**Kick-off memo: driverless box carrier**

Our customer rents small driverless carriers to warehouses for their busy seasons. Each carrier takes one Euro box along an optical floor line to the packing benches, then raises and turns it so that the packer can reach in. The carriers move to a new site every few months and get scraped, leaned on and driven all day.

What it must do:
- Carry one 600 x 400 mm Euro box of 60 kg. The box's stacking foot is about 564 x 364 mm.
- Bring the box's seat level with benches 750 to 850 mm high.
- Give the box a quarter turn within 2 s while the carrier stands still.
- Turn on the spot with a box in an 800 mm aisle.
- Drive at 0.9 m/s or more, laden. Floors slope up to 3 %, are uneven by 4 mm under the vehicle, and have 2 mm steps at level joints.
- Stay on all its wheels when a packer presses down with 150 N on the end of an empty box.
- Stop before it touches a person, in either direction of travel.
- Run 16 hours on a charge at 24 V and a mean 50 W, then recharge unattended within 1.5 hours. The charging points have two sprung floor contacts, 200 mm apart across the track, which work 10 to 20 mm above the floor and give 36 A.
- Weigh no more than 55 kg, so that two people can load it into a van.

On site, untrained staff must be able to change a battery in two minutes. A fitter must be able to change a dented skin in 15 minutes, and worn wheels, without taking the carrier away.

It works indoors, in dry and dusty halls.

We build 100 a year. This is a premium product: uptime counts for more than price. We are a sheet-metal and machining shop. We can pay off one or two simple tools at most, and two fitters do all the assembly.

---

## What a 60 kg box asks of a small carrier

I allow 46 kg for the carrier, so 106 kg moves.

- **Driving off uphill at 0.8 m/s²:** 85 N to accelerate, 31 N for 3 % of slope, 21 N of rolling drag. Together 137 N.
- **Raising:** the box and about 12 kg of moving structure weigh 72 kg × 9.81 = 706 N.
- **Turning:** the box's inertia is 60 × (0.6² + 0.4²)/12 = 2.6 kg m².
- **Aisle:** the box's diagonal is already 721 mm, so the carrier must turn almost exactly about the box's centre.

## Four choices that fix the layout

| Question | Option | Outcome |
|---|---|---|
| Where to drive | Axle 150 behind the middle | Box sweeps 2 × √(450² + 200²) = 985 mm; out |
| | **Axle at mid-length, four castors** | 721 mm, 732 with play in the tray |
| How to keep grip | Rigid deck | A 4 mm hollow leaves the driven wheels hanging |
| | Sprung driven wheels | 137 N at friction 0.4 needs 343 N on them; empty, that leaves 108 N for four castors |
| | **Linked bogies** | Wheel load grows with the box |
| How to raise | Scissor, 300 arms folded to 60 | 706/tan 11.5° = 3.5 kN at the start |
| | **Guided column on a screw** | 0.7 kN throughout |
| How to turn | Motor beside a toothed ring | Open teeth in dust, near hands |
| | **Gearmotor on the axis, in the column** | Nothing exposed |

## Bogies that share the weight

On each side a rocker carries the front castor and the driven wheel. A balance arm carries the rear castor and bears on the rocker over the axle. Castors sit 63 mm outside the pivots and wheels 110 mm inside, so the wheels take 63/173 = 36 % of what rests on the pivots, plus their own weight: about 410 N laden. Driving off then asks friction of 137/410 = 0.33, or about 0.35 in reverse, with load shift, once the castors have swung round. Until then it asks more than 0.4 on a slope, so the controller holds the first 200 mm to 0.4 m/s², which takes 106 × 0.4 = 42 N off the thrust. A castor with 25 mm of trail that starts 2° out of line needs 25 × ln(tan 85°/tan 1°) = 162 mm to come within 10° of its new way. I count on 0.4 on a dusty floor.

The swing of -1.5 to 2.6° follows a hollow of 173 × sin 1.5° = 4.5 mm and a hump of 7.8 mm. Rubber buffers end it.

Each 125 mm wheel needs 137 × 0.0625/2 = 4.3 N m while accelerating and 1.6 N m on a steady climb. An 85 W motor with a 20:1 gearbox gives 4.2 N m continuously and 8 at peak. At 3200 rpm it drives 1.05 m/s. The output bearings take 900 N against about 205 N of wheel load. Only 50 mm is free between rocker and battery tunnel, so the gearbox is angled and the motor stands upright. The brakes hold 2 × 0.15 × 20/0.0625 = 96 N, against 31 N on the slope.

## A column that lifts 150 mm

A 100 mm square tube with 4 mm walls runs on two size 20 rails. Its 92 mm bore houses the turn motor, the screw's guard and the cables. The 16 x 5 ball screw needs 706 × 0.005/(2π × 0.9) = 0.62 N m. The motor gives 0.32 × 3 = 0.96 N m through a 14:42 belt, at about 80 mm/s. A preloaded angular contact pair takes the thrust. The 1.3 N m brake sits on the screw itself, so a broken belt drops nothing.

A 240 mm rail with 150 mm of stroke has room for one 78 mm block. Sway at the tray is the price: how far a laden one leans has to be worked out before release, and a second block on longer rails, with taller posts and covers, fitted if it is too much.

## A tray that turns without end

A sealed 196 mm slewing ring carries the load. The gearmotor drives the tray through an Oldham coupling, so its shaft sees torque only. At 11 N m the box reaches 85°/s in 0.35 s, and a quarter turn takes 1.06 + 0.35 = 1.4 s. Peak torque of 20 N m puts 20/0.088 = 227 N on each coupling pin. No cable crosses this joint. The tray is 572 x 372 mm inside, which leaves the box's foot 4 mm a side.

## People and power

A safety scanner looks out through a slit 186 to 206 mm above the floor, across the front and 102 mm into each side. From 1.05 m/s the ramp takes 1.05²/(2 × 0.8) = 0.69 m plus response, inside a 1.4 m field. Reversing, turning on the spot, or driving with the tray raised or across is held to 0.3 m/s.

Two battery drawers hold 2 × 25.2 V × 18 Ah = 907 Wh. Sixteen hours at 50 W take 800.

## Pieces for a shop without dies

| Pieces | Material | Process and what it asks |
|---|---|---|
| Chassis pan, tunnel | Steel S235, 3 and 2 mm | Laser, brake, weld; corner seams carry the bogies' load |
| Side frames, bulkhead, covers, tray | Aluminium 5052-H32, 1.5 to 3 mm | Laser, brake; bend reliefs at the tray's corners |
| Rockers, balance arms, castor arms, forks | Aluminium 6061-T6 | Milled, related bores in one set-up |
| Lift base, head plate, spider | Aluminium 6061-T6, 10 mm | Laser, then drilled |
| Column | Aluminium 6063-T6 tube | Sawn, two guide seats milled parallel |
| Turn driver | Aluminium 7075-T6 | Milled, broached |
| Link blocks, turn slide | Acetal | Milled; run dry |
| Hubs and tyres | 6061-T6, TPU | Turned; tread moulded on, the one mould |
| Wheel hoods, screw guard, wiper, handles | PA12 | Powder printed, no tool |
| Charge contacts | Copper, silvered | Turned |

Motors, gearboxes, brakes, castors, rails, screw, slewing ring, cells, scanner, camera and control modules are bought.

## Cables that move

Leads to the wheel motors have slack at the rockers. One 7.5 mm cable serves the column in a loop of 57 mm radius and ends in a plug. The stop button, key switch and antenna stay on the frame, so each cover has one light connector.

## Building and repairing

Weld and coat the chassis, then fit contacts, camera and sockets. Raise the bogies from below. Build the lift on its base and run it through its stroke before tightening posts and screw housing, so that they settle into line. Add frames, electrics, covers, carrying handles, head, tray and drawers.

A drawer comes out with a quarter turn of its lock. A cover needs six screws and one plug, once the two carrying handles are off, at two screws each. Castors unscrew from below. The side skirt hides the driven wheel, so its bogie has to drop out.

## Check against the brief

- **60 kg Euro box:** met; 1000 N rated lift against 706 N.
- **Benches 750 to 850 mm:** met, 721 to 871. On 3 %, the middle of a raised box 420 mm high is 1.08 m up and shifts by 0.03 × 1080 = 32 mm; the pivots lie 110 out. A packer's press up there is to be tested, and a stop before it drives raised on a slope.
- **Quarter turn in 2 s:** met by calculation, 1.4 s.
- **800 mm aisle:** met, 732.
- **0.9 m/s, 3 % slope:** speed met, 1.05 m/s; grip on a dusty slope to be tested, as reversing asks 0.35 of the 0.4 I count on, and more until the castors have swung round.
- **4 mm unevenness:** met in a hollow or over a hump, 4.5 and 7.8. Where the floor is twisted under the four castors, one of them can lift; the driven wheels keep their load. The customer has to say whether that will do; if not, the forks at one end must hang on a cross-beam that tilts between stops.
- **2 mm steps:** forwards to be tested. The front castors' 350 N × 0.43 asks 150 N, and the wheels grip with 0.4 × 410 = 164 N. From rest in reverse missed: the thrust takes load off the wheels and they slip, so it needs a run-up. The controller draws 200 mm forward before it reverses, and is back at 0.3 m/s after 0.3²/(2 × 0.4) = 0.11 m; to be tested. With no room ahead, or a step that it has only just come down, the run-up is too short: that stays open, and needs larger castors.
- **150 N on the box's end:** met by estimate in the middle of the end, missed at its corners. It tips with 150 × (0.300 - 0.110) = 29 N m, against 38 kg × 9.81 × 0.110 = 41 N m. At a corner the far pivot is left with (38 × 9.81 + 150)/4 - 150 × 0.3/0.44 - 150 × 0.2/0.68 = -16 N, and its castor lifts. About 7 kg more in the chassis must cure that, and then be tested. A much harder push nods the body onto its buffers.
- **Stopping for people:** forwards to be tested; on a slippery slope I estimate 1.15 m. The scanner's own error adds 0.1 m, and feet, which don't fit under the skirt, 0.15 m. So the field is set to 1.4 m ahead of the box's end, which is 1.5 m ahead of the skirt, and wide enough for the carrying handles. For a person lying on the floor missed: anything below the slit goes unseen. The scanner must hang upside down, to look out at about 150 mm: the trade's test for a person lying on the floor is a cylinder 200 mm thick, which a beam at 196 barely grazes. Slit, cover brackets and light band have to move. Backwards missed: there is only the speed limit. A second scanner must look out at the rear, just as low; its place and power have to be worked out.
- **16 hours:** met with new cells, 907 Wh against 800; missed once they fall below 800/907 = 88 % of their capacity. Larger cells, or a date for renewing them, must be settled.
- **Recharge in 1.5 hours:** to be tested; 36 Ah at 36 A is one hour before any taper.
- **Floor contacts:** met, 200 apart and 15 mm above the floor.
- **55 kg:** 46 estimated, 53 with the extra 7 in the chassis, to be weighed. Two people lift it by a handle on each side, screwed through the covers to the side frames, as the skirts have to keep their width for wheel doors. The handles sit 374 mm up, above the centre of mass at about 255, so it hangs upright. With a jerk of twice the weight each takes 450 N, 12 mm out from the cover, and its two M4 screws are drawn with 450 × 12/12/2 = 225 N each.
- **Battery in 2 minutes, skin in 15:** to be tested.
- **Wheels changed on site:** met for castors, missed for driven wheels, which are a bench job. Each side needs a bolted door through the skirt and the deck's edge, with the floor light moved out of its way. The wheel stands 15 mm above the deck, so both covers and its hood come off first; the pan's strength has to be worked out again.
- **Dusty hall:** to be tested; the column has a wiper and the ring is sealed.
- **Tooling:** met, one tyre mould. Brushing the large blanks and filing the tray's corners remain hand work.
- **100 a year with two fitters:** not shown; the hours for one carrier have to be timed.
- **Scraped, leaned on, driven all day:** not shown; the covers' stiffness and the life of tyres, bushes and link blocks have to be worked out.
- **Price:** not costed.

## Open points

The model below has none of these changes yet.

- **Hold up release:** rear scanner, lower scan plane, wheel doors, hold against a press on the box's corner, steps in reverse, sway of the laden column.

design.py (build123d, millimetres) builds the pieces and their assembly, and ends with product, the parts list, where each made piece names the folder of its shop programs. Its other words: bodies: what moves as one, the first standing still; joins: how the copies of a body hold; joints: a tree, each at 0 in the pose drawn; stops: copies that meet at the end of a range; loops: pins that close a linkage; couples: gears, screws, belts and cables; rolls: how it runs on the floor; cables: drawn only; order: each copy with the way it comes from, and how far; show: about six seconds of the product at work; along: threaded on before the wire is fixed; carries: the load of its use; yearly: how many are made in a year; spec: the ratings, loads, sizes and flows of such a product; drives: what moves each axis; tools: tool points with their payload. Part 1 of 5:

FILE: design.py
"""Track-guided carrier for one 600 x 400 Euro box. The front, with the scanner slit, looks along -y."""

from functools import cache
from math import acos, atan2, cos, degrees, hypot, pi, radians, sin, sqrt, tan

from build123d import *


X, Y, Z = Vector(1, 0, 0), Vector(0, 1, 0), Vector(0, 0, 1)
SIDES = (-1, 1)
CORNERS = [(-1, -1), (1, -1), (-1, 1), (1, 1)]
HALVES = [Rot(0, 0, 0), Rot(0, 0, 180)]
QUARTERS = [Rot(0, 0, 90 * k) for k in range(4)]

# Metric screws
PITCH = {3: 0.5, 4: 0.7, 5: 0.8, 6: 1, 8: 1.25, 10: 1.5, 12: 1.75}
CLEAR = {3: 3.4, 4: 4.5, 5: 5.5, 6: 6.6, 8: 9, 10: 11}
CAP_HEAD = {3: 5.5, 4: 7, 5: 8.5, 6: 10, 8: 13, 10: 16}
BUTTON_HEAD = {3: 5.7, 4: 7.6, 5: 9.5, 6: 10.5, 8: 14}
HEX_KEY = {3: 2.5, 4: 3, 5: 4, 6: 5, 8: 6, 10: 8}
SMALL_KEY = {3: 2, 4: 2.5, 5: 3, 6: 4, 8: 5}
SUNK_HEAD = 2.24  # head of ISO 10642, in diameters
CLINCH = {3: (4.2, 6.3, 1.5), 4: (5.4, 7.9, 2), 5: (6.4, 8.7, 2), 6: (8.7, 11, 4)}  # shank, body, height
RIVET_NUT = {5: (7, 12, 10), 8: (11, 13, 14)}  # outside, length, countersunk head
THIN_NUT = (6, 10, 6.8, 0.3)  # rivet nut M4: outside, length, and its reduced head
KEYS = {10: (3, 1.8, 1.4), 12: (4, 2.5, 1.8), 14: (5, 3, 2.3)}  # by shaft, DIN 6885: width, depth in the shaft and in the hub
TIGHT, TIGHTER, SLIP = -0.02, -0.03, 0.02  # reamed holes for pressed pins, for those from 10 mm, and for located pins
FLOATING = {4: 5.5, 5: 6, 6: 7.2}  # holes for screws of pieces that settle into line before they are tightened
LEAD_IN = 0.5
# Cut edges that a hand meets are tumbled or milled; large folded pieces are brushed at the bench, and edge=0 gives them as the laser cuts them
EDGE_BREAK = 0.3
THREAD_L = {4: 10, 5: 8, 6: 12}  # of blind threads

# Chassis
EDGE, PAN_T = 197.5, 3
GROUND, DECK = 20, 110
UNDER_DECK = DECK - PAN_T
SKIRT_IN = EDGE - PAN_T
NOTCH, NOTCH_TOP = 120, 78
TUNNEL, TUNNEL_T, DRAWER_OPENING = 79, 2, 88
TUNNEL_FLOOR = GROUND + TUNNEL_T
SEAM_GAP = 0.2
RUNNER_W, RUNNER_T, RUNNER_GAP = 8, 3, 1.5  # over the drawers, level with the top of their opening, and short of each skirt
MOTOR_OPENING, WHEEL_OPENING = (82.5, 150, 32), (146, 186, 54)  # from x, to x, half length
HOOD_H, HOOD_T, HOOD_R, HOOD_LUG, HOOD_LUG_T, HOOD_SCREW, HOOD_NOTCH = 28, 2, 20, 12, 3, (137, 46), (44, 5)
MIDDLE_OPENING, BELT_ROOM, HEAD_ROOM = (144, 56), 5, 14
CAMERA_WINDOW = (44, 40)
DECK_GROMMETS = [(s * x, y) for x, y in ((95, 106), (160, 76)) for s in SIDES]
GROMMET_HOLE = 14

CASTOR_AT, CASTOR_H, CASTOR_TRAIL, CASTOR_D, CASTOR_W = 173, 72, 25, 50, 18
CASTOR_HEADINGS = [128, 222, 52, -45]
CASTOR_STEM = 14
GUARD_T = 1.5
GUARD_LOW, GUARD_HIGH, GUARD_STEP = 70, 102, 126  # its two heights, and the y at which it rises
GUARD_FLANGE, GUARD_SCREWS = (144, 161, 191), [(135, 168), (135, 184)]  # to x, from y, to y

# Drive wheels and gearmotors
WHEEL_D, WHEEL_W, WHEEL_IN, TREAD = 125, 35, 148, 7.5
AXLE = WHEEL_D / 2
GEAR_FACE, GEAR_DEEP, GEAR_SIDE, GEAR_RATIO = 131, 48, 56, 20
GEAR_SPIGOT, GEAR_NOSE, GEAR_BOLTS_R = 40, 26, 26  # the nose holds the outer of two output bearings
GEAR_SHAFT, GEAR_SHOULDER_D, WHEEL_KEY_L = 14, 20, 20
MOTOR_D, MOTOR_STACK = 46, (68, 153, 181, 199)  # tops of gearbox, motor, brake and encoder over the axle
MOTOR_X = GEAR_FACE - GEAR_DEEP / 2
HUB_D, HUB_RECESS = WHEEL_D - 2 * TREAD, (70, 11)  # diameter, depth
HUB_HOLES = (6, 14, 44)  # count, diameter, pitch radius
SHAFT_SHOULDER, HUB_END = WHEEL_IN + HUB_RECESS[1] - GEAR_FACE, WHEEL_IN + WHEEL_W - GEAR_FACE
SHAFT_END = HUB_END - 1  # short of the hub, so that the end screw clamps it to the shoulder

# Bogies. On each side a rocker carries the front castor and the drive wheel; a balance arm carries the rear castor, and bears on the rocker
# over the axle. Each castor's load comes to the wheel in the ratio 63 : 110, so the wheels take two fifths of the weight, empty or laden
ROCKER_T, ROCKER_ARM, ROCKER_HUB_R, ROCKER_NECK = 15, 110, 34, 30
ROCKER_X, ROCKER_FACE = GEAR_FACE + ROCKER_T / 2, GEAR_FACE + ROCKER_T
BALANCE_NOSE_R, BALANCE_NECK, BLEND_R = 8, (30, 66), 16
ARM_T, ARM_W, ARM_NOSE, ARM_WAIST, ARM_HEEL, ARM_BOSS_R = 23, 30, 12, 20, 48, 18  # the castors' arms; lengths from the pivot
ARM_SCREWS, ARM_PIN, ARM_PIN_D = (21, 41), 31, 5
ARM_CASTOR = (CASTOR_AT - ROCKER_FACE, CASTOR_AT - ROCKER_ARM)
PIVOT_Z, ARM_TOP = CASTOR_H + ARM_T / 2, CASTOR_H + ARM_T
LINK_Z, LINK_PIN_D, LINK_PIN_L, LINK_LUG = 98, 6, 14, (12, 107)  # half length and top of the rocker's lug
LINK_BLOCK, LINK_R, LINK_PLAY, LINK_TRAVEL, LINK_FLANGE, LINK_BORE = 12, 2.5, 0.1, 2, (18, 16), 6.03
LAP_T, LAP, LAP_R, ROCKER_LAP, BALANCE_LAP = 6.5, (56, 28), 7.5, (12, 100.5), (0, 96)  # the two overlap at the link: size and middles of their pockets
LAP_FACE = ROCKER_T / 2 - LAP_T
PIVOT_D, PIVOT_L, BUSH_D = 12, 70, 14
FORK_W, FORK_L, FORK_SLOT, FORK_BELOW, FORK_THROAT = 71, 28, ROCKER_T + ARM_W + 2, 12, 16.5
FORK_X, FORK_H = (GEAR_FACE + ROCKER_FACE + ARM_W) / 2, UNDER_DECK - PIVOT_Z
FORK_SCREWS, FORK_PINS = [[(s * (FORK_W + FORK_SLOT) / 4, v) for s in SIDES] for v in (-8, 8)]
FORK_PIN_D, FORK_PIN_DEEP = 5, 10
# Buffers under the deck end the swing: one on each rocker at a hump of 8, one over each castor at a hollow of 4.5, or when the body nods by 1.5 degrees
HUMP_SWING, HOLLOW_SWING, ROCKER_BUFFER_Y = 2.6, 1.5, -78

# Covers and lights
HALF, TOP, COVER_FOOT, COVER_T = 200, 418, 102, 1.5
INSIDE, UNDER_TOP = HALF - COVER_T, TOP - COVER_T
COVER_PLAY = 0.5  # a side, over side frames, slit liners and switch panel; the coats take 0.14 at most, and under each screw a nut's head is the seat
FRAME_OUT = INSIDE - COVER_PLAY
SLIT_Z, SLIT_H, SLIT_END = 196, 20, -98
SIDE_SCREW_Y, END_SCREW_X, COVER_SCREW_Z = 48, 114, 161
LINER_SCREWS_Y, LINER_SCREW_Z, LINER_TAB = (-176, -118), 21, 19
LINER_GROOVE, LINER_GROOVE_PITCH, LINER_MARGIN = (0.3, 0.3), 7, 2  # width and depth; they run at 45 degrees
SIDE_HOLE = (-104, 167)  # open, in the left side only
LIGHT_W, LIGHT_T, BAND_Z, BAND_MITRE, SEAM_LIGHT_END = 14, 5, 133, 1.5, 72
BAND_FEED_X, FEED_HOLE = 80, 6
CONNECTOR, CONNECTORS_Z = (24, 14, 22), (152, 260)  # inside the front and the rear cover
FLOOR_LIGHT_L, FLOOR_LIGHT_Z = 220, 30
COLLAR, COLLAR_LIGHT_IN, COLLAR_SCREW_R = 85, 72, 63
COLLAR_FEED = (COLLAR + COLLAR_LIGHT_IN) / sqrt(2)
WIPER_PLAY, WIPER_WALL, WIPER_H, WIPER_LIP, WIPER_LIP_T, WIPER_FLOAT = 0.6, 2.4, 10, 3, 1.2, 1
# Carrying handles: heights of top, finger hold and lip are from their screws, which stand over the centre of mass
GRIP_L, GRIP_DEEP, GRIP_LIP, GRIP_HEIGHTS, GRIP_SEAT, GRIP_SCREW_Y, GRIP_Z = 124, 32, 8, (12, -9, -27), 6, 32, 374

# Switch panel: it hangs on the head plate and shows through a window, so that the rear cover comes off without its leads
PANEL_W, PANEL_H, PANEL_FRONT, PANEL_NOTCH, PANEL_WINDOW = 204, 70, 70, (124, 30), (192, 56)
PANEL_SCREWS = [(s * x, 80) for s in SIDES for x in (72, 92)]
PANEL_Z, STOP_X, KEY_X, PANEL_HOLE, ANTENNA_HOLE = 370, -66, 66, 22.3, 12.2

# Column and head: its faces stand at 45 degrees to the body
DIAGONAL = Rot(0, 0, 45)
COLUMN, COLUMN_WALL, COLUMN_R, COLUMN_TOP = 100, 4, 8, 665
COLUMN_FOOT = 180
FACE = COLUMN / 2
FLANGE_D, FLANGE_T = 200, 10
FLANGE_TOP = COLUMN_TOP + FLANGE_T
TAB_W, TAB_H, TAB_T, TAB_TIP, TAB_BEND = 50, 100, 5, 20, 7.5
TAB_SCREWS = [(v, z) for z in (646, 574) for v in (-15.5, 15.5)]
RING_D, RING_H, RING_BOLTS_R = 196, 22, 88
RING_RACE, RING_BORE, RING_INNER_BOLTS_R = 160, 124, 71
RING_PINS, RING_PIN_D, RING_PIN_PLAY = [(0, s * RING_BOLTS_R) for s in SIDES], 5, 0.4  # they place the ring for its screws, and the coupling takes up their play

# Tray: takes the stacking foot of a 600 x 400 Euro box, about 564 x 364 as it enters the mouth of the box below, with 4 to spare a side
TRAY_W, TRAY_L, TRAY_RIM, TRAY_T, TRAY_Z, TRAY_TURN, MAT_T = 378, 578, 20, 3, 713, -2, 5
LOAD_Z = TRAY_Z + TRAY_T + MAT_T
TRAY_SCREWS = [(a * 60, b * 60) for a, b in CORNERS]

# Tray drive: a gearmotor on the axis, and an Oldham coupling that passes torque alone
SPIDER_T, SPIDER_D, SPIDER_ARM, SPIDER_REACH = 10, 190, 30, (110, 200)
SPIDER_Z = TRAY_Z - SPIDER_T
TURN_MOTOR_D, TURN_MOTOR_PILOT, TURN_MOTOR_BOLTS_R, TURN_RATIO = 42, 25, 18, 257
TURN_STACK, TURN_PLUG_L = (72, 117, 143, 161), 30  # ends of gearbox, motor, brake and encoder under the face
TURN_SHAFT, TURN_SHAFT_L, TURN_KEY_L = 12, 32, 16
DRIVER_L, DRIVER_W, DRIVER_T = 104, 28, 16
SLIDE_D, SLIDE_T, SLIDE_BORE, SLIDE_PLAY, SLIDE_TRAVEL, SLIDE_END_PLAY = 110, 8, 18, 0.04, 1.5, 0.3
DRIVER_Z = SPIDER_Z - SLIDE_END_PLAY - SLIDE_T - DRIVER_T
TURN_PIN_D, TURN_PIN_R, TURN_PIN_L, DRIVER_PIN_DEEP = 8, 44, 14, 7
TARGET_D, TARGET_T, TARGET_SHANK = 12, 2.5, 8.01  # under each end of the driver; one is 1.2 over the home sensor while the tray lies along the body
HOME_SENSOR = (0, -TURN_PIN_R)

# Lift
STROKE, SCREW_D, SCREW_LEAD, JOURNAL = 150, 16, 5, 12
PLATE_T = 10
BASE_TOP, POST_TOP = DECK + PLATE_T, UNDER_TOP - PLATE_T
BASE_W, BASE_L, BASE_WAIST, BASE_NOTCH = 170, 176, 88, 68
BASE_SCREWS = [(72, -74), (-72, 74), (35, 80), (-35, -80)]
BASE_PINS, BASE_PIN_D, BASE_PIN_SLOT = [(50, -74), (-50, 74)], 6, (10, 6.2)  # the first in a reamed hole, the second in a slot
PIN_DEEP = 6  # of blind dowel holes in plate
SEAT_CUT, SEAT_L = 0.5, 65  # the guide blocks' seats are milled parallel, and left bare
BLOCK_SEAT = FACE - SEAT_CUT
POST_IN, POST_T, POST_W, POST_SCREW_V = BLOCK_SEAT + 30, 12, 50, 14
POST_H, POST_SINK = POST_TOP - BASE_TOP, (12, 6.5)  # counterbores in the head plate
RAIL_W, RAIL_H, RAIL_L = 20, 17.5, 240  # profile rail, size 20
RAIL_SCREWS_Z = [POST_TOP - 30 - 60 * k for k in range(4)]
BLOCK_L, BLOCK_W, BLOCK_BODY, BLOCK_FLANGE, BLOCK_FLANGE_L, BLOCK_H = 78, 63, 44, 10, 52, 25.4
BLOCK_Z = POST_TOP - 2 - STROKE - BLOCK_L / 2  # the blocks' end caps touch nothing
BLOCK_SCREWS = [(a * 26.5, BLOCK_Z + b * 20) for a, b in CORNERS]
# Two flush M12 sensors look at a steel flag on the column, 20 from any other steel, and switch 5 ahead of the stops
SENSOR_D, SENSOR_L, SENSOR_V, SENSOR_GAP, SENSOR_LEAD = 12, 45, 72, 1, 5
FLAG_U, FLAG_TAIL, FLAG_REACH, FLAG_H, FLAG_T = 35, -32, 85, 24, 2
FLAG_Z = (BASE_TOP + POST_TOP - STROKE) / 2
SENSOR_H = FLAG_Z - FLAG_H / 2 + SENSOR_LEAD - BASE_TOP  # over the base, and under the head plate
SENSOR_BRACKET, SENSOR_SCREWS = (10, 36, 26), [(28, s * 7) for s in SIDES]  # its back, its toe, its width
FOOT_FLANGE, FOOT_SPIGOT, FOOT_PLAY, FOOT_SCREW_U = 4, 10, 0.2, 25
STOP_POSTS, STOP_D, STOP_BUFFER_H, STOP_THREAD_L = [(0, s * 50) for s in SIDES], 25, 10, 18  # under the column's foot
STOP_POST_H = COLUMN_FOOT - FOOT_FLANGE - STOP_BUFFER_H - BASE_TOP
STOP_SCREW_Z = POST_TOP - STROKE - CAP_HEAD[8] / 2  # their heads meet the head plate
FOOT_SCREW_Z = COLUMN_FOOT + FOOT_SPIGOT / 2
COLUMN_CABLE, OUTLET_D, ELBOW = (25, 225), 20, (26, 35)  # across and height; socket M20 x 1.5; reach and drop of its plug
SLEEVE_D, SLEEVE_WALL, SLEEVE_H, SLEEVE_CAP, SLEEVE_FLANGE, SLEEVE_EYE = 34, 2.5, 195, 5, (62, 38, 4), (10, 12, 5)  # the screw's guard
SLEEVE_SCREWS = [(s * 25, 0) for s in SIDES]
NUT_D, NUT_L, NUT_FLANGE_D, NUT_FLANGE_T, NUT_BOLTS_R = 28, 42, 48, 10, 19  # ball nut 16 x 5, DIN 69051
LIFT_BEARING = (12, 28, 8)  # 7001, a preloaded pair
HOUSING_D, HOUSING_H, HOUSING_SPIGOT_D, HOUSING_SPIGOT, HOUSING_BORE, HOUSING_BOLTS_R = 62, 14, 40, 6, 24, 25
HOUSING_TOP = BASE_TOP + HOUSING_H
RETAINER_T, SPACER_D, SPACER_L, SPACER_BREAK = 2, 16.5, 5, 0.3
BRAKE_Z, BRAKE_STACK, BRAKE_PLUG = HOUSING_TOP + RETAINER_T, (15, 23), 42  # on the screw itself; tops of brake and encoder
BRAKE_HUB_D, BRAKE_HUB_L, BRAKE_KEY_L = 20, 22, 16
BRAKE_HUB_Z = HOUSING_TOP + SPACER_L
BELT_PITCH, BELT_W, BELT_BACK, SCREW_TEETH, MOTOR_TEETH, LIFT_MOTOR_Y = 5, 9, 2.1, 42, 14, 128  # belt 400-5M-9
PULLEY_Z, PULLEY_W, PULLEY_HUB, PULLEY_SEAT, PULLEY_KEY_L = 90, 13, (17, 8), 10, 10  # both overhang under the deck, so the belt comes off
PULLEY_FLANGE = (2, 1)  # height over the teeth, thickness: on upright shafts the small pulley has two, and the large one has one below
SCREW_END, SCREW_L = PULLEY_Z + 0.5, 285
NEMA_23, NEMA_23_HOLES, NEMA_23_PILOT, LIFT_SHAFT, LIFT_MOTOR_L = 57, 47.14, 38.1, 8, 80
BRACKET_PLATE = (134, 64, 3)
LIFT_MOTOR_Z = DECK + BRACKET_PLATE[2]
MOTOR_BRACKET_SCREWS = [(a * 56, LIFT_MOTOR_Y + b * 20) for a, b in CORNERS]

# Inner frame
FRAME_T = 3
HEAD_PLATE_W, HEAD_PLATE_Y, HEAD_PLATE_CORNER, COLUMN_PLAY = 250, 92, 24, 2
FRAME_SCREWS = [(114, s * 28) for s in SIDES]
FRAME_FEET = [(181, s * 74) for s in SIDES]
FRAME_FOOT_W, FRAME_TOP_W, FRAME_ARCH, FRAME_FOOT_IN, FRAME_TOP_IN = 180, 84, (122, 34), 172, 102
BULKHEAD_W, BULKHEAD_FOOT, BULKHEAD_TOP_X = 384, 30, 90
BULKHEAD_Y = -HEAD_PLATE_Y - FRAME_T
BULKHEAD_FEET, BULKHEAD_NOTCH = [(x, -113) for x in (-102, -66, 66, 102)], (78, 9)  # notched at each end, over a fork's screws
CABLE_WINDOWS, CABLE_WINDOW = [(s * 100, 250) for s in SIDES], (164, 26)
BULKHEAD_GROMMETS = [(-100, 150), (20, 394), (46, 394), (100, 150)]
BRACKET_T, BRACKET_W, BRACKET_H = 2, 24, 62
BRACKET_SCREWS_Y = (168, 182)
CLIP_AT, CLIP_TAB, CLIP_T, LOOP_D, LOOP_R = (185, 326), 12, 1.5, 7.5, 57  # the cable loop rolls at seven and a half diameters

# Scanner, camera and controls
SCANNER_W, SCANNER_DEEP, SCANNER_Y, SCANNER_Z, SCANNER_HEAD_D = 100, 90, -146, (116, 180, 232), 80
SCANNER_PLUG, CAMERA_PLUG = (-64, -177, 135), (32, 12, 70)
SCANNER_SCREWS_Y, SCANNER_SCREW_Z, CRADLE_SCREW_X, CRADLE_H, CRADLE_L = (-150, -115), 148, 30, 44, 66
CAMERA_W, CAMERA_DEEP, CAMERA_Z, CAMERA_SCREWS = 48, 45, (40, 80), [(-14, 65), (14, 65)]
SOCKET_X, SOCKET_Z, SOCKET_SCREW, SOCKET_FLOAT, PLUG_NOSE, PLUG_SCREW = 50, 52, 18, 1.5, (12, 20), 15
SOCKET_FEET = [(39, -6), (57, -6)]
DIN_Z, DIN_L, DIN_W, DIN_H, DIN_SCREWS_X = 330, 376, 35, 7.5, (-150, 0, 150)  # rail 35 x 7.5, EN 60715
MODULE_H, MODULE_DEEP, TERMINAL_H = 104, 72, 70
DRIVE_W, CONTROLLER_W, SAFETY_W, RADIO_W, TERMINAL_W, CHOPPER_W = 36, 76, 45, 25, 30, 18
DRIVES_X, TERMINAL_X, RADIO_X, CONTROLLER_X, SAFETY_X, CHOPPER_X = (-152, -116, 116, 152), 83, 46, -4.5, -65, -179
LIGHT_BOARD, LIGHT_BOARD_AT, LIGHT_STANDOFF, BOARD_T = (80, 60), (90, 330), 10, 1.6
LIGHT_BOARD_HOLES = [(a * 35, b * 25) for a, b in CORNERS]
LIGHT_BOARD_PLUGS = {"supply": (-12, -21), "front": (14, -21), "rear": (-12, 21), "floor": (14, 21)}
POWER_X, POWER_Y, POWER_SCREW_X, POWER_FLANGE = 117, 140, 29, 5.5  # fuse box right, contactor left
POWER_W, POWER_DEEP, FUSE_H, CONTACTOR_H = 46, 38, 70, 62
SOCKET_H, LUG_L, STOP_L, KEY_SWITCH_L, ANTENNA_L, BUTTON_L, JACK_L = 44, 22, 50, 45, 14, 16, 13  # to where the leads leave
PLUG_DOWN, LIFT_PLUG = 17, 34  # motor plugs: under the tail, off the axis
CHARGE_X, CHARGE_Y, CHARGE_Z, CHARGE_HOLE = 100, 168, 23, 14  # under the belly: it drives forward onto sprung contacts in the floor
CHARGE_BRACKET, CHARGE_SCREWS_Z = (32, 44, 44), (42, 58)
CONTACT_D, CONTACT_H, CONTACT_SHANK, CONTACT_L, CONTACT_THREAD_L = 24, 6, 10, 14, 10
INSULATOR_D, INSULATOR_T, INSULATOR_SPIGOT = 28, 2, 1.4

# Battery drawer: the front one
DRAWER_X, DRAWER_FRONT, DRAWER_TOP, DRAWER_T = 78, -196, 86.5, 1.5
DRAWER_BACK = -29.5
DRAWER_Z = (TUNNEL_FLOOR + DRAWER_TOP) / 2
NOSE_W, NOSE_L, NOSE_TAPER, NOSE_FLANGE, NOSE_SCREW = 10, 16, 5, (10, 40, 2), (63.5, 13)  # they lead it into its opening
KEY_PIN_X, KEY_PIN_D, KEY_PIN_L = -35, 7.1, 25  # upside down, it meets the socket bracket and the drawer stands 18 proud
DRAWER_BUFFER, DRAWER_BUFFER_Z = (40, 16, 6), 48  # squeezed by 1, it holds the lock's cam against its slot
LID_SCREW_X, LID_SCREW_Z, LID_TAB = 51, 78, (20, 15)
LAMPS = [(-28, 45), (-14, 53), (0, 63), (25, 52), (32, 45)]
BUTTON_AT, JACK_AT, LOCK_AT = (0, 45), (0, 75), (50, 47)
HANDLE_L, HANDLE_H, HANDLE_DEEP, HANDLE_Z, HANDLE_SCREW_X = 148, 15, 9, 30.5, 55
FINGER_GROOVE = (90, 12, 11)  # from below, open to the drawer's face
CAM_Y, CAM_L, CAM_W, CAM_T, LOCK_FLATS = -179, 34, 12, 2, 10.6
CELLS, CELLS_Y, CELL_GUARD_X = (134, 130, 57), -105, (-58, -24)
PAD, PAD_T = (120, 110), 3  # under and over the cells, each squeezed by a quarter
CELLS_Z = DRAWER_Z - CELLS[2] / 2
GAUGE_BOARD, GAUGE_Z, GAUGE_NOTCH, GAUGE_STANDOFF = (76, 30), 53, (18, 17), 6
GAUGE_FACE = DRAWER_T + GAUGE_STANDOFF
GAUGE_HOLES = [(s * 14, 63) for s in SIDES]
GAUGE_PLUGS = {"cells": (-30, 64), "button": (28, 62)}

# Cargo: an inverter
CARGO_X, CARGO_Y, CARGO_SINK, CARGO_STEPS = 85, (-236, 228), 86, [(-85, 147), (-37, 196), (0, 210)]
CARGO_FAN, CARGO_FANS, CARGO_STRAPS_Y, CARGO_STRAP_Z = 82, [(-42, 44), (42, 44), (38, 150)], (-212, 218), (12, 75)
CARGO_PITCH, CARGO_BAND = 62, 13  # of its terminals; the band over the heat sink
CARGO_POSTS, CARGO_PLATE, CARGO_STRAP_W = (36, 38), 20, 12  # lengths of the end frames; the heat sink's base plate


# ---------------------------------------------------------------- features


def block(x0, x1, y0, y1, z0, z1, mode=Mode.ADD):
    """A box between these faces."""
    with Locations(((x0 + x1) / 2, (y0 + y1) / 2, (z0 + z1) / 2)):
        Box(abs(x1 - x0), abs(y1 - y0), abs(z1 - z0), mode=mode)


def rods(d, points, way, length, mode=Mode.ADD):
    """Cylinders that start at the points."""
    with Locations(*[Plane(p, z_dir=way) for p in points]):
        Cylinder(d / 2, length, align=(Align.CENTER, Align.CENTER, Align.MIN), mode=mode)


def holes(d, points, way, depth):
    rods(d, points, way, depth, Mode.SUBTRACT)


def drill_depth(m, depth):
    """How far the tap drill goes for a blind thread of this depth."""
    return depth + 2.5 * PITCH[m]


def tapped(m, points, way):
    """Blind threads, with the tap drill's run-on."""
    holes(m, points, way, THREAD_L[m])
    holes(round(m - PITCH[m], 1), points, way, drill_depth(m, THREAD_L[m]))


def countersunk(m, points, way, depth):
    sunk_holes(CLEAR[m], SUNK_HEAD * m, points, way, depth)


def sunk_holes(d, head, points, way, depth):
    with Locations(*[Plane(p, z_dir=-way) for p in points]):
        CounterSinkHole(d / 2, head / 2, depth, 90)


def key_outline(d, length, z):
    """The floor of a key's seat in a shaft along z; the key stands on +x."""
    w, deep, _ = KEYS[d]
    return slots(Plane.YZ.offset(d / 2 - deep), [(0, z)], length, w, 90)


def key_seat(d, length, z):
    extrude(key_outline(d, length, z), d, mode=Mode.SUBTRACT)


def keyway(d, z0, z1):
    w, _, deep = KEYS[d]
    block(0, d / 2 + deep, -w / 2, w / 2, z0, z1, Mode.SUBTRACT)


def ring_of(count, r, z=0, start=45, centre=(0, 0)):
    return [(centre[0] + r * cos(a), centre[1] + r * sin(a), z) for a in (radians(start + 360 * k / count) for k in range(count))]


def level(points, z):
    return [(x, y, z) for x, y in points]


def upright(points, y):
    return [(x, y, z) for x, z in points]


def turned_by(turn, point):
    return (turn * Pos(*point)).position


def tangent(point, centre, r, side):
    """Where a line from the point touches a circle, which it passes anticlockwise (side 1) or clockwise (-1)."""
    arm = Vector(point) - Vector(centre)
    return Vector(centre) + (arm.normalized() * r).rotate(Axis.Z, side * degrees(acos(r / arm.length)))


def blend(sketch, *corners):
    fillet([sketch.vertices().sort_by_distance(Vector(corner))[0] for corner in corners], BLEND_R)


def outline(plane, points, radius=0):
    """A polygon, its corners rounded."""
    with BuildSketch(plane) as s:
        with BuildLine():
            Polyline(*points, close=True)
        make_face()
        if radius:
            fillet(s.vertices(), radius)
    return s.sketch


def rounded(plane, points, w, h, radius, turn=0):
    with BuildSketch(plane) as s:
        with Locations(*points):
            RectangleRounded(w, h, radius, rotation=turn)
    return s.sketch


def slots(plane, points, length, w, turn=0):
    with BuildSketch(plane) as s:
        with Locations(*points):
            SlotOverall(length, w, rotation=turn)
    return s.sketch


def lathe(points):
    """Half section (radius, height) of a round piece."""
    return outline(Plane.XZ, points)


def folded(plane, points, t, radius=None):
    """Section of sheet bent square, at an inner radius of t unless one is given. The metal lies left of the points' way."""
    path, radius = [Vector(*p) for p in points], radius or t
    ways = [(b - a).normalized() for a, b in zip(path, path[1:])]
    lefts = [Z.cross(w) * t for w in ways]
    other = [path[0] + lefts[0], *(p + a + b for p, a, b in zip(path[1:], lefts, lefts[1:])), path[-1] + lefts[-1]]
    with BuildSketch(plane) as s:
        with BuildLine():
            Polyline(*path, *other[::-1], close=True)
        make_face()
        for k, (a, b) in enumerate(zip(ways, ways[1:]), 1):
            outer, inner = (path[k], other[k]) if a.cross(b).Z > 0 else (other[k], path[k])
            fillet(s.vertices().sort_by_distance(inner)[0], radius)
            fillet(s.vertices().sort_by_distance(outer)[0], radius + t)
    return s.sketch


def cut_edges(part, t, below=TOP):
    """Both edges along the cut faces of sheet, t thick, less those of round holes."""
    across = lambda e: e.geom_type == GeomType.LINE and abs(e.length - t) < 0.001
    faces = [f for f in part.faces() if any(map(across, f.edges()))]
    return [e for f in faces for e in f.edges() if not (across(e) or e.is_closed) and e.center().Z < below - EDGE_BREAK]


def hexagon(plane, across):
    with BuildSketch(plane) as s:
        RegularPolygon(across / 2, 6, major_radius=False)
    return s.sketch


def facing_front(y):
    """Sketch plane (x, z) at y; it extrudes toward -y."""
    return Plane.XZ.offset(-y)


def pan_walls(x, y0, y1, floor, rim, t):
    """A floor with four walls; the end walls cover the side walls' edges. The corners have the brake's reliefs"""
    way = 1 if rim > floor else -1
    across = [(-x, rim), (-x, floor), (x, floor), (x, rim)][::way]
    along = [(y0, rim), (y0, floor), (y1, floor), (y1, rim)][::way]
    extrude(folded(facing_front((y0 + y1) / 2), across, t), (y1 - y0) / 2 - 2.5 * t, both=True)
    extrude(folded(Plane.YZ, along, t), x - 2.5 * t, both=True)
    for y, inward in ((y0, 1), (y1, -1)):
        block(-x, x, y, y + inward * t, floor + 2 * t * way, rim)
    for s in SIDES:
        block(s * x, s * (x - t), y0 + t + SEAM_GAP, y1 - t - SEAM_GAP, floor + 2 * t * way, rim)


# ---------------------------------------------------------------- chassis

CASTORS = [(a * CASTOR_AT, b * CASTOR_AT) for a, b in CORNERS]
DECK_FORK_SCREWS, DECK_FORK_PINS = [[(a * (FORK_X + u), b * (ROCKER_ARM + v)) for a, b in CORNERS for u, v in points] for points in (FORK_SCREWS, FORK_PINS)]
DECK_BUFFERS = CASTORS + [(s * ROCKER_X, ROCKER_BUFFER_Y) for s in SIDES]
DECK_GUARD_SCREWS = [(a * x, b * y) for a, b in CORNERS for x, y in GUARD_SCREWS]
DECK_FRAME_SCREWS = [(s * x, y) for s in SIDES for x, y in FRAME_FEET]
DECK_BRACKET_SCREWS = [(a * END_SCREW_X, b * y) for a, b in CORNERS for y in BRACKET_SCREWS_Y]
DECK_POWER_SCREWS = [(a * POWER_X + b * POWER_SCREW_X, POWER_Y) for b, a in CORNERS]
DECK_HOOD_SCREWS = [(a * HOOD_SCREW[0], b * HOOD_SCREW[1]) for b, a in CORNERS]
DECK_NUTS = {4: DECK_BRACKET_SCREWS + DECK_POWER_SCREWS + DECK_HOOD_SCREWS, 5: DECK_FRAME_SCREWS + BULKHEAD_FEET + MOTOR_BRACKET_SCREWS, 6: BASE_SCREWS}
POST_SCREWS = [tuple(turned_by(DIAGONAL, (a * (POST_IN + POST_T / 2), b * POST_SCREW_V, 0)))[:2] for a, b in CORNERS]
SKIRT_SCREWS = [(s * CHARGE_X, EDGE, z) for s in SIDES for z in CHARGE_SCREWS_Z]
CAM_SLOT = (CAM_Y, LOCK_AT[1] + 8, 30)  # y, z, height


def make_chassis_pan(edge=EDGE_BREAK):
    with BuildPart() as p:
        pan_walls(EDGE, -EDGE, EDGE, DECK, GROUND, PAN_T)
        for a, b in CORNERS:
            block(a * NOTCH, a * HALF, b * NOTCH, b * HALF, 0, NOTCH_TOP, Mode.SUBTRACT)
        block(-TUNNEL, TUNNEL, -HALF, HALF, 0, DRAWER_OPENING, Mode.SUBTRACT)
        deck = Plane.XY.offset(DECK)
        for (x0, x1, half), r in ((MOTOR_OPENING, 4), (WHEEL_OPENING, 2)):
            extrude(rounded(deck, [(s * (x0 + x1) / 2, 0) for s in SIDES], x1 - x0, 2 * half, r), -PAN_T, mode=Mode.SUBTRACT)
        extrude(rounded(deck, [(0, 0)], *MIDDLE_OPENING, 3), -PAN_T, mode=Mode.SUBTRACT)
        extrude(deck * belt_outline(BELT_ROOM), PAN_T, dir=-Z, mode=Mode.SUBTRACT)
        u, v = BASE_PINS[1]
        extrude(slots(deck, [(u, v)], *BASE_PIN_SLOT, degrees(atan2(v, u))), -PAN_T, mode=Mode.SUBTRACT)
        for d, points in [(CLEAR[4], DECK_GUARD_SCREWS), (CLEAR[6], DECK_FORK_SCREWS + DECK_BUFFERS), (GROMMET_HOLE, DECK_GROMMETS), (HEAD_ROOM, POST_SCREWS),
                          (FORK_PIN_D + SLIP, DECK_FORK_PINS), (BASE_PIN_D + SLIP, BASE_PINS[:1]), *[(CLINCH[m][0], nuts) for m, nuts in DECK_NUTS.items()]]:
            holes(d, level(points, DECK), -Z, PAN_T)
        holes(CLEAR[5], SKIRT_SCREWS, -Y, PAN_T)
        if edge:  # round the skirt, but not inside its corner seams
            in_seam = lambda at: abs(at.X) > NOTCH + PAN_T and abs(abs(at.Y) - SKIRT_IN) < 2 * SEAM_GAP and at.Z > DRAWER_OPENING
            chamfer([e for e in cut_edges(p, PAN_T, UNDER_DECK - PAN_T) if not in_seam(e.center())], edge)
            for a, b in CORNERS:  # the seams are welded through and ground flush: they pass the bogies' load from the side skirts to the end skirts
                block(a * SKIRT_IN, a * EDGE, b * (SKIRT_IN - SEAM_GAP), b * SKIRT_IN, NOTCH_TOP + edge, UNDER_DECK - PAN_T)
    return p.part


def make_battery_tunnel(edge=EDGE_BREAK):
    x = TUNNEL + TUNNEL_T
    (cam, z, h), w = CAM_SLOT, CAM_T + 2
    y = cam + (w - CAM_T) / 2 - 0.1  # the cam bears on the slot's outer edge
    with BuildPart() as p:
        extrude(folded(Plane.XZ, [(-x, UNDER_DECK), (-x, GROUND), (x, GROUND), (x, UNDER_DECK)], TUNNEL_T), SKIRT_IN, both=True)
        for s in SIDES:  # the walls clear the pan's bends; each has the slot for one drawer's lock
            block(-x, x, s * (SKIRT_IN - PAN_T), s * SKIRT_IN, UNDER_DECK - PAN_T, UNDER_DECK, Mode.SUBTRACT)
            extrude(slots(Plane.YZ.offset(s * x), [(s * y, z)], h + w, w, 90), -s * TUNNEL_T, mode=Mode.SUBTRACT)
            holes(CLEAR[4], [(s * u, s * v, GROUND) for u, v in SOCKET_FEET], Z, TUNNEL_T)
        extrude(rounded(Plane.XY.offset(GROUND), [(0, 0)], *CAMERA_WINDOW, 5), TUNNEL_T, mode=Mode.SUBTRACT)
        if edge:
            chamfer(cut_edges(p, TUNNEL_T, GROUND + 2 * TUNNEL_T), edge)
    return p.part


def make_drawer_runner():
    """Keeps a drawer from tipping when it is half out."""
    with BuildPart() as p:
        block(0, RUNNER_W, RUNNER_GAP - SKIRT_IN, SKIRT_IN - RUNNER_GAP, 0, RUNNER_T)
    return p.part


def make_wheel_hood():
    """The right one: it closes the deck over a drive wheel. Origin on the deck."""
    (x0, x1, y), t, (u, v) = WHEEL_OPENING, HOOD_T, HOOD_SCREW
    with BuildPart() as p:
        extrude(rounded(Plane.YZ.offset(x0 - t), [(0, 0)], 2 * (y + t), 2 * (HOOD_H + t), HOOD_R + t), x1 - x0 + 2 * t)
        extrude(rounded(Plane.YZ.offset(x0), [(0, 0)], 2 * y, 2 * HOOD_H, HOOD_R), x1 - x0, mode=Mode.SUBTRACT)
        split(bisect_by=Plane.XY)
        extrude(rounded(Plane.YZ.offset(x0), [(0, 0)], HOOD_NOTCH[0], 2 * HOOD_NOTCH[1], 3), -t, mode=Mode.SUBTRACT)  # over the bogie's link
        for s in SIDES:
            block(u - HOOD_LUG / 2, x0 - t, s * v - HOOD_LUG / 2, s * v + HOOD_LUG / 2, 0, HOOD_LUG_T)
        holes(CLEAR[4], [(u, s * v, 0) for s in SIDES], Z, HOOD_LUG_T)
    return p.part


def make_castor_guard():
    """Lines the rear right notch, and turned about, the front left one. Its low wall passes under the castor's arm."""
    wall, skirt, t, (reach, y0, y1) = NOTCH - GUARD_T, SKIRT_IN - SEAM_GAP, GUARD_T, GUARD_FLANGE
    with BuildPart() as p:
        extrude(folded(Plane.XY.offset(GROUND), [(wall, skirt), (wall, wall), (skirt, wall)], t), GUARD_LOW - GROUND, dir=Z)
        block(wall, wall + t, GUARD_STEP, skirt, GUARD_LOW, GUARD_HIGH)
        extrude(folded(facing_front(y1), [(reach, UNDER_DECK), (wall, UNDER_DECK), (wall, GUARD_HIGH)], t), y1 - y0, dir=-Y)
        holes(CLINCH[4][0], level(GUARD_SCREWS, UNDER_DECK), -Z, t)
    return p.part


def make_mirrored_castor_guard():
    with BuildPart() as p:
        mirror(make_castor_guard(), Plane.YZ)
    return p.part


def chamfered_tube(bore, d, length, c=LEAD_IN):
    return [(bore / 2 + c, 0), (d / 2 - c, 0), (d / 2, c), (d / 2, length - c), (d / 2 - c, length), (bore / 2 + c, length), (bore / 2, length - c), (bore / 2, c)]


def make_contact_bracket():
    """It hangs on the rear skirt."""
    w, length, h = CHARGE_BRACKET
    with BuildPart() as p:
        extrude(folded(Plane.YZ, [(SKIRT_IN - length, CHARGE_Z), (SKIRT_IN, CHARGE_Z), (SKIRT_IN, CHARGE_Z + h)], PAN_T), w / 2, both=True)
        holes(CHARGE_HOLE, [(0, CHARGE_Y, CHARGE_Z)], Z, PAN_T)
        holes(CLINCH[5][0], [(0, SKIRT_IN, z) for z in CHARGE_SCREWS_Z], -Y, PAN_T)
    return p.part


def make_charge_contact():
    """A nut on its M10 shank holds it; the lug is screwed to its end, metal on metal."""
    r, c = CONTACT_D / 2, LEAD_IN
    with BuildPart() as p:
        revolve(lathe([(0, -CONTACT_L), (CONTACT_SHANK / 2 - c, -CONTACT_L), (CONTACT_SHANK / 2, c - CONTACT_L), (CONTACT_SHANK / 2, 0),
                       (r, 0), (r, CONTACT_H - 2), (r - 2, CONTACT_H), (0, CONTACT_H)]), Axis.Z)
        tapped(5, [(0, 0, -CONTACT_L)], Z)
    return p.part


def make_contact_insulator():
    bore, spigot = CONTACT_SHANK / 2 + 0.1, CHARGE_HOLE / 2 - 0.1
    with BuildPart() as p:
        revolve(lathe([(bore, -INSULATOR_SPIGOT), (spigot - 0.3, -INSULATOR_SPIGOT), (spigot, 0.3 - INSULATOR_SPIGOT), (spigot, 0),
                       (INSULATOR_D / 2, 0), (INSULATOR_D / 2, INSULATOR_T), (bore, INSULATOR_T)]), Axis.Z)
    return p.part


# ---------------------------------------------------------------- bogies: both plates are drawn along the body (x) and up from the floor (y)

AXLE_AT, LINK_AT = (0, AXLE), (0, LINK_Z)


def beside_pivot(end, distances):
    """Places on the front (-1) or the rear plate (1), from its pivot toward its castor."""
    return [(end * (ROCKER_ARM + v), PIVOT_Z, ROCKER_T / 2) for v in distances]


def pivot_holes(end):
    """For the pin, and for the screws and the dowel of a castor's arm."""
    holes(PIVOT_D + TIGHTER, beside_pivot(end, [0]), -Z, ROCKER_T)
    holes(CLEAR[6], beside_pivot(end, ARM_SCREWS), -Z, ROCKER_T)
    holes(ARM_PIN_D + SLIP, beside_pivot(end, [ARM_PIN]), -Z, ROCKER_T)


def lead_in(part, *diameters):
    chamfer([e for e in part.edges().filter_by(GeomType.CIRCLE) if e.is_closed and any(abs(2 * e.radius - d) < 0.1 for d in diameters)], LEAD_IN)


def lap(middle):
    return rounded(Plane.XY, [middle], *LAP, LAP_R)


def link_slot():
    return rounded(Plane.XY, [LINK_AT], LINK_BLOCK + 2 * LINK_TRAVEL, LINK_BLOCK, LINK_R)


def rocker_outline():
    end, (lug, top) = -ROCKER_ARM - ARM_HEEL, LINK_LUG
    knee, neck = (FORK_L / 2 - ROCKER_ARM, CASTOR_H), (-ROCKER_NECK, ARM_TOP)
    with BuildSketch() as s:
        Polygon((end, CASTOR_H), knee, tangent(knee, AXLE_AT, ROCKER_HUB_R, 1), tangent(LINK_LUG, AXLE_AT, ROCKER_HUB_R, -1), LINK_LUG, (-lug, top), neck, (end, ARM_TOP), align=None)
        blend(s, knee, neck)
        with Locations(AXLE_AT):
            Circle(ROCKER_HUB_R)
    return s.sketch


def make_rocker():
    face = ROCKER_T / 2
    with BuildPart() as p:
        extrude(rocker_outline(), face, both=True)
        holes(GEAR_SPIGOT, level([AXLE_AT], face), -Z, ROCKER_T)
        holes(CLEAR[5], ring_of(4, GEAR_BOLTS_R, face, centre=AXLE_AT), -Z, ROCKER_T)
        pivot_holes(-1)
        lead_in(p, GEAR_SPIGOT, PIVOT_D)
        extrude(Pos(0, 0, -LAP_FACE) * lap(ROCKER_LAP), ROCKER_T, mode=Mode.SUBTRACT)
        extrude(link_slot(), -face, mode=Mode.SUBTRACT)
    return p.part


def balance_outline():
    end, (near, far) = ROCKER_ARM + ARM_HEEL, BALANCE_NECK
    chin, throat, nape = (0, LINK_Z - BALANCE_NOSE_R), (near, LINK_Z - BALANCE_NOSE_R), (far, ARM_TOP)
    with BuildSketch() as s:
        Polygon(chin, throat, (far, CASTOR_H), (end, CASTOR_H), (end, ARM_TOP), nape, tangent(nape, LINK_AT, BALANCE_NOSE_R, 1), align=None)
        blend(s, throat, nape)
        with Locations(LINK_AT):
            Circle(BALANCE_NOSE_R)
    return s.sketch


def make_balance_arm():
    face = ROCKER_T / 2
    with BuildPart() as p:
        extrude(balance_outline(), face, both=True)
        pivot_holes(1)
        lead_in(p, PIVOT_D)
        extrude(Pos(0, 0, LAP_FACE) * lap(BALANCE_LAP), -ROCKER_T, mode=Mode.SUBTRACT)
        holes(LINK_PIN_D + TIGHT, level([LINK_AT], face), -Z, LAP_T)
    return p.part


LINK_FLANGE_T = 2 * (LAP_FACE - LINK_PLAY)


def link_outlines():
    return rounded(Plane.XY, [(0, 0)], *LINK_FLANGE, LINK_R), rounded(Plane.XY, [(0, 0)], LINK_BLOCK, LINK_BLOCK - LINK_PLAY, LINK_R)


def make_link_block():
    """It turns on the balance arm's pin and slides in the rocker's slot; its flange lies between the two. Origin on the flange's back."""
    flange, shoe = link_outlines()
    with BuildPart() as p:
        extrude(flange, LINK_FLANGE_T)
        extrude(shoe, LINK_FLANGE_T + LAP_T)
        chamfer(p.faces().sort_by(Axis.Z)[-1].edges(), LEAD_IN)
        holes(LINK_BORE, [(0, 0, 0)], Z, LINK_FLANGE_T + LAP_T)
    return p.part


def castor_arm_outline():
    waist, heel = (ARM_W, ARM_WAIST), (0, ARM_HEEL)
    with BuildSketch() as s:
        Polygon((0, -ARM_NOSE), (ARM_W, -ARM_NOSE), waist, tangent(waist, ARM_CASTOR, ARM_BOSS_R, 1), tangent(heel, ARM_CASTOR, ARM_BOSS_R, -1), heel, align=None)
        blend(s, waist)
        with Locations(ARM_CASTOR):
            Circle(ARM_BOSS_R)
    return s.sketch


def make_castor_arm():
    """Origin on the pivot, at the face that is screwed to a plate. Turned over, it serves the other hand."""
    with BuildPart() as p:
        extrude(castor_arm_outline(), ARM_T / 2, both=True)
        holes(10, level([ARM_CASTOR], ARM_T / 2), -Z, ARM_T)  # M10 through
        holes(PIVOT_D + SLIP, [(0, 0, 0)], X, ARM_W)
        tapped(6, [(0, v, 0) for v in ARM_SCREWS], X)
        holes(ARM_PIN_D + TIGHT, [(0, ARM_PIN, 0)], X, PIN_DEEP)
    return p.part


def fork_outline():
    with BuildSketch(Plane.XZ) as s:
        with Locations((0, -FORK_BELOW)):
            Rectangle(FORK_W, FORK_BELOW + FORK_H, align=(Align.CENTER, Align.MIN))
            RectangleRounded(FORK_SLOT, 2 * (FORK_BELOW + FORK_THROAT), 6, mode=Mode.SUBTRACT)
    return s.sketch


def make_pivot_fork():
    """Origin on the pivot's axis, which runs along x."""
    with BuildPart() as p:
        extrude(fork_outline(), FORK_L / 2, both=True)
        holes(BUSH_D, [(FORK_W / 2, 0, 0)], -X, FORK_W)
        tapped(6, level(FORK_SCREWS, FORK_H), -Z)
        holes(FORK_PIN_D + TIGHT, level(FORK_PINS, FORK_H), -Z, FORK_PIN_DEEP)
    return p.part


@cache
def make_wheel_hub():
    """Origin on its inner face. The tread's seat is knurled."""
    c, r, bore, recess, floor = LEAD_IN, HUB_D / 2, GEAR_SHAFT / 2, HUB_RECESS[0] / 2, HUB_RECESS[1]
    count, d, pitch = HUB_HOLES
    with BuildPart() as p:
        revolve(lathe([(recess, 0), (r, 0), (r, WHEEL_W), (bore, WHEEL_W), (bore, floor + c), (bore + c, floor), (recess, floor)]), Axis.Z)
        keyway(GEAR_SHAFT, floor, WHEEL_W)
        holes(d, ring_of(count, pitch, start=0), Z, WHEEL_W)
    return p.part


def make_tyre():
    with BuildPart() as p:
        with BuildSketch(Plane.XZ) as s:
            with Locations((HUB_D / 2, 0)):
                Rectangle(TREAD, WHEEL_W, align=(Align.MIN, Align.MIN))
            fillet(s.vertices().group_by(Axis.X)[-1], 3)
        revolve(axis=Axis.Z)
    return p.part


# ---------------------------------------------------------------- lift

COLLAR_SCREWS = [(a * COLLAR_SCREW_R / sqrt(2), b * COLLAR_SCREW_R / sqrt(2)) for a, b in CORNERS]
HEAD_PLATE_SCREWS = [(s * x, y) for s in SIDES for x, y in FRAME_SCREWS]
BULKHEAD_TOP_SCREWS = [(s * BULKHEAD_TOP_X, POST_TOP + PLATE_T / 2) for s in SIDES]
NEMA_23_SCREWS = [(a * NEMA_23_HOLES / 2, b * NEMA_23_HOLES / 2) for a, b in CORNERS]
FOOT_SCREWS = [(a * FOOT_SCREW_U, b) for a, b in CORNERS]  # place along the face, side
PLATE_SENSOR_SCREWS = [tuple(turned_by(DIAGONAL, (u, SENSOR_V + v, 0)))[:2] for u, v in SENSOR_SCREWS]

def column_outline(z, gap):
    """The column's outline, standing off by gap, as it lies in the body."""
    return rounded(Plane.XY.offset(z), [(0, 0)], COLUMN + 2 * gap, COLUMN + 2 * gap, COLUMN_R + gap, 45)


def make_lift_base():
    """Origin on the deck."""
    x, y, waist, notch = BASE_W / 2, BASE_L / 2, BASE_WAIST / 2, BASE_NOTCH / 2
    right = [(x, -y), (x, -notch), (waist, -notch), (waist, notch), (x, notch), (x, y)]
    with BuildPart() as p:
        extrude(outline(Plane.XY, right + [(-u, -v) for u, v in right], 5), PLATE_T, dir=Z)
        holes(HOUSING_SPIGOT_D + 1, [(0, 0, 0)], Z, PLATE_T)  # the housing floats into line with the nut, the posts with the rails
        holes(FLOATING[5], ring_of(4, HOUSING_BOLTS_R), Z, PLATE_T)
        holes(FLOATING[6], level(POST_SCREWS, 0), Z, PLATE_T)
        holes(CLEAR[6], level(BASE_SCREWS, 0), Z, PLATE_T)
        holes(BASE_PIN_D + TIGHT, level(BASE_PINS, 0), Z, PIN_DEEP)
        holes(4, level(PLATE_SENSOR_SCREWS, 0), Z, PLATE_T)
        countersunk(6, level(STOP_POSTS, 0), Z, PLATE_T)
    return p.part


def make_stop_post():
    with BuildPart() as p:
        rods(STOP_D, [(0, 0, 0)], Z, STOP_POST_H)
        chamfer(p.edges().filter_by(GeomType.CIRCLE), LEAD_IN)
        holes(6 - PITCH[6], [(0, 0, 0)], Z, STOP_POST_H)
        for z, way in ((0, Z), (STOP_POST_H, -Z)):
            holes(6, [(0, 0, z)], way, STOP_THREAD_L)
    return p.part


def make_head_plate():
    """Origin on its underside."""
    x, y, c = HEAD_PLATE_W / 2, HEAD_PLATE_Y, HEAD_PLATE_CORNER
    right = [(x - c, -y), (x, c - y), (x, y - c), (x - c, y)]
    with BuildPart() as p:
        extrude(outline(Plane.XY, right + [(-u, -v) for u, v in right], 5), PLATE_T, dir=Z)
        extrude(column_outline(0, COLUMN_PLAY), PLATE_T, mode=Mode.SUBTRACT)
        holes(FLOATING[6], level(POST_SCREWS, 0), Z, PLATE_T)
        holes(POST_SINK[0], level(POST_SCREWS, PLATE_T), -Z, POST_SINK[1])
        countersunk(5, level(HEAD_PLATE_SCREWS, PLATE_T), -Z, PLATE_T)
        holes(4, level(COLLAR_SCREWS + PLATE_SENSOR_SCREWS + PANEL_SCREWS, 0), Z, PLATE_T)
        tapped(4, [(u, -y, PLATE_T / 2) for u, _ in BULKHEAD_TOP_SCREWS], Y)
    return p.part


def make_rail_post():
    """Origin at the foot of the rail's face, which looks along -x."""
    with BuildPart() as p:
        block(0, POST_T, -POST_W / 2, POST_W / 2, 0, POST_H)
        holes(CLEAR[6], [(0, 0, z - BASE_TOP) for z in RAIL_SCREWS_Z], X, POST_T)
        for z, way in ((0, Z), (POST_H, -Z)):
            tapped(6, [(POST_T / 2, s * POST_SCREW_V, z) for s in SIDES], way)
    return p.part


def make_sensor_bracket():
    """Origin on the lift base, under the sensor's axis. Turned over, it hangs from the head plate."""
    back, toe, w = SENSOR_BRACKET
    with BuildPart() as p:
        extrude(folded(Plane.XZ, [(back, SENSOR_H + w / 2), (back, 0), (toe, 0)], FRAME_T), w / 2, both=True)
        holes(SENSOR_D + 0.3, [(back, 0, SENSOR_H)], X, FRAME_T)
        holes(CLEAR[4], level(SENSOR_SCREWS, 0), Z, FRAME_T)
    return p.part


def make_lift_flag():
    """On the column's +y face, under two of the foot's screws."""
    with BuildPart() as p:
        extrude(folded(Plane.XY.offset(FLAG_Z), [(FLAG_TAIL, FACE), (FLAG_U + FLAG_T, FACE), (FLAG_U + FLAG_T, FLAG_REACH)], FLAG_T), FLAG_H / 2, both=True)
        holes(CLEAR[4], [(s * FOOT_SCREW_U, FACE, FOOT_SCREW_Z) for s in SIDES], Y, FLAG_T)
    return p.part


def on_column(way, points, face=FACE):
    """Places (across, height) on the face that looks this way, from the column's lower end."""
    return [way * face + Z.cross(way) * v + Z * (z - COLUMN_FOOT) for v, z in points]


def column_rivet_nuts():
    """Thread, places and way in. The guide blocks sit on the faces across x."""
    return [*[(8, on_column(way, TAB_SCREWS), -way) for way in (X, -X, Y, -Y)],
            *[(8, on_column(way, [(0, STOP_SCREW_Z)]), -way) for way in (Y, -Y)],
            *[(5, on_column(way, BLOCK_SCREWS, BLOCK_SEAT), -way) for way in (X, -X)]]


COLUMN_FOOT_HOLES = [(on_column(way, [(s * FOOT_SCREW_U, FOOT_SCREW_Z) for s in SIDES]), -way) for way in (Y, -Y)]
(OUTLET,) = on_column(-Y, [COLUMN_CABLE])


def make_column():
    """Origin at its lower end."""
    length, bore = COLUMN_TOP - COLUMN_FOOT, COLUMN - 2 * COLUMN_WALL
    with BuildPart() as p:
        extrude(rounded(Plane.XY, [(0, 0)], COLUMN, COLUMN, COLUMN_R), length)
        extrude(rounded(Plane.XY, [(0, 0)], bore, bore, COLUMN_R - COLUMN_WALL), length, mode=Mode.SUBTRACT)
        for s in SIDES:
            block(s * BLOCK_SEAT, s * FACE, -FACE, FACE, 0, SEAT_L, Mode.SUBTRACT)
        for m, points, way in column_rivet_nuts():
            d, _, head = RIVET_NUT[m]
            sunk_holes(d, head, points, way, COLUMN_WALL)
        for points, way in COLUMN_FOOT_HOLES:
            holes(CLEAR[4], points, way, COLUMN_WALL)
        holes(OUTLET_D, [OUTLET], Y, COLUMN_WALL)
    return p.part


FOOT_SPIGOT_W = COLUMN - 2 * (COLUMN_WALL + FOOT_PLAY)


def foot_outlines():
    return rounded(Plane.XY, [(0, 0)], COLUMN - 1, COLUMN - 1, COLUMN_R), rounded(Plane.XY, [(0, 0)], FOOT_SPIGOT_W, FOOT_SPIGOT_W, COLUMN_R - 2)


def make_column_foot():
    """Origin under the column's lower end."""
    flange, spigot = foot_outlines()
    with BuildPart() as p:
        extrude(flange, -FOOT_FLANGE)
        extrude(spigot, FOOT_SPIGOT)
        chamfer(p.faces().sort_by(Axis.Z)[-1].edges(), LEAD_IN)
        holes(NUT_D + 0.2, [(0, 0, FOOT_SPIGOT)], -Z, FOOT_SPIGOT + FOOT_FLANGE)
        holes(5, ring_of(4, NUT_BOLTS_R, FOOT_SPIGOT), -Z, FOOT_SPIGOT + FOOT_FLANGE)
        holes(4, level(SLEEVE_SCREWS, FOOT_SPIGOT), -Z, FOOT_SPIGOT + FOOT_FLANGE)
        for s in SIDES:
            tapped(4, [(a * FOOT_SCREW_U, s * FOOT_SPIGOT_W / 2, FOOT_SPIGOT / 2) for a in SIDES], -s * Y)
    return p.part


def make_screw_guard():
    """Origin on the column's foot, round the ball nut. It shuts the screw in over the whole stroke; the head's two leads are tied to the eye over its vent."""
    r, t, top, cap, (length, w, flange), (eye_w, eye_l, eye_h) = SLEEVE_D / 2, SLEEVE_WALL, SLEEVE_H, SLEEVE_CAP, SLEEVE_FLANGE, SLEEVE_EYE
    with BuildPart() as p:
        extrude(slots(Plane.XY, [(0, 0)], length, w), flange)
        revolve(lathe([(0, 0), (r, 0), (r, top - cap), (r - cap, top), (0, top)]), Axis.Z)
        revolve(lathe([(0, 0), (r - t + LEAD_IN, 0), (r - t, LEAD_IN), (r - t, top - cap - 1), (r - cap - 1, top - t), (1.5, top - t), (1.5, top), (0, top)]), Axis.Z, mode=Mode.SUBTRACT)
        block(-eye_w / 2, eye_w / 2, -eye_l / 2, eye_l / 2, top + eye_h - t, top + eye_h)
        for s in SIDES:
            block(-eye_w / 2, eye_w / 2, s * eye_l / 2, s * (eye_l / 2 - t), top, top + eye_h)
        holes(CLEAR[4], level(SLEEVE_SCREWS, 0), Z, flange)
    return p.part


def make_bearing_housing():
    """Origin on the lift base."""
    c, r, spigot, seat = LEAD_IN, HOUSING_D / 2, HOUSING_SPIGOT_D / 2, LIFT_BEARING[1] / 2
    floor = HOUSING_H - 2 * LIFT_BEARING[2]
    with BuildPart() as p:
        revolve(lathe([(HOUSING_BORE / 2, -HOUSING_SPIGOT), (spigot - c, -HOUSING_SPIGOT), (spigot, c - HOUSING_SPIGOT), (spigot, 0), (r, 0), (r, HOUSING_H - c),
                       (r - c, HOUSING_H), (seat + c, HOUSING_H), (seat, HOUSING_H - c), (seat, floor), (HOUSING_BORE / 2, floor)]), Axis.Z)
        holes(5, ring_of(4, HOUSING_BOLTS_R), Z, HOUSING_H)  # for the base
        holes(4, ring_of(4, HOUSING_BOLTS_R, start=0), Z, HOUSING_H)  # for the brake
    return p.part
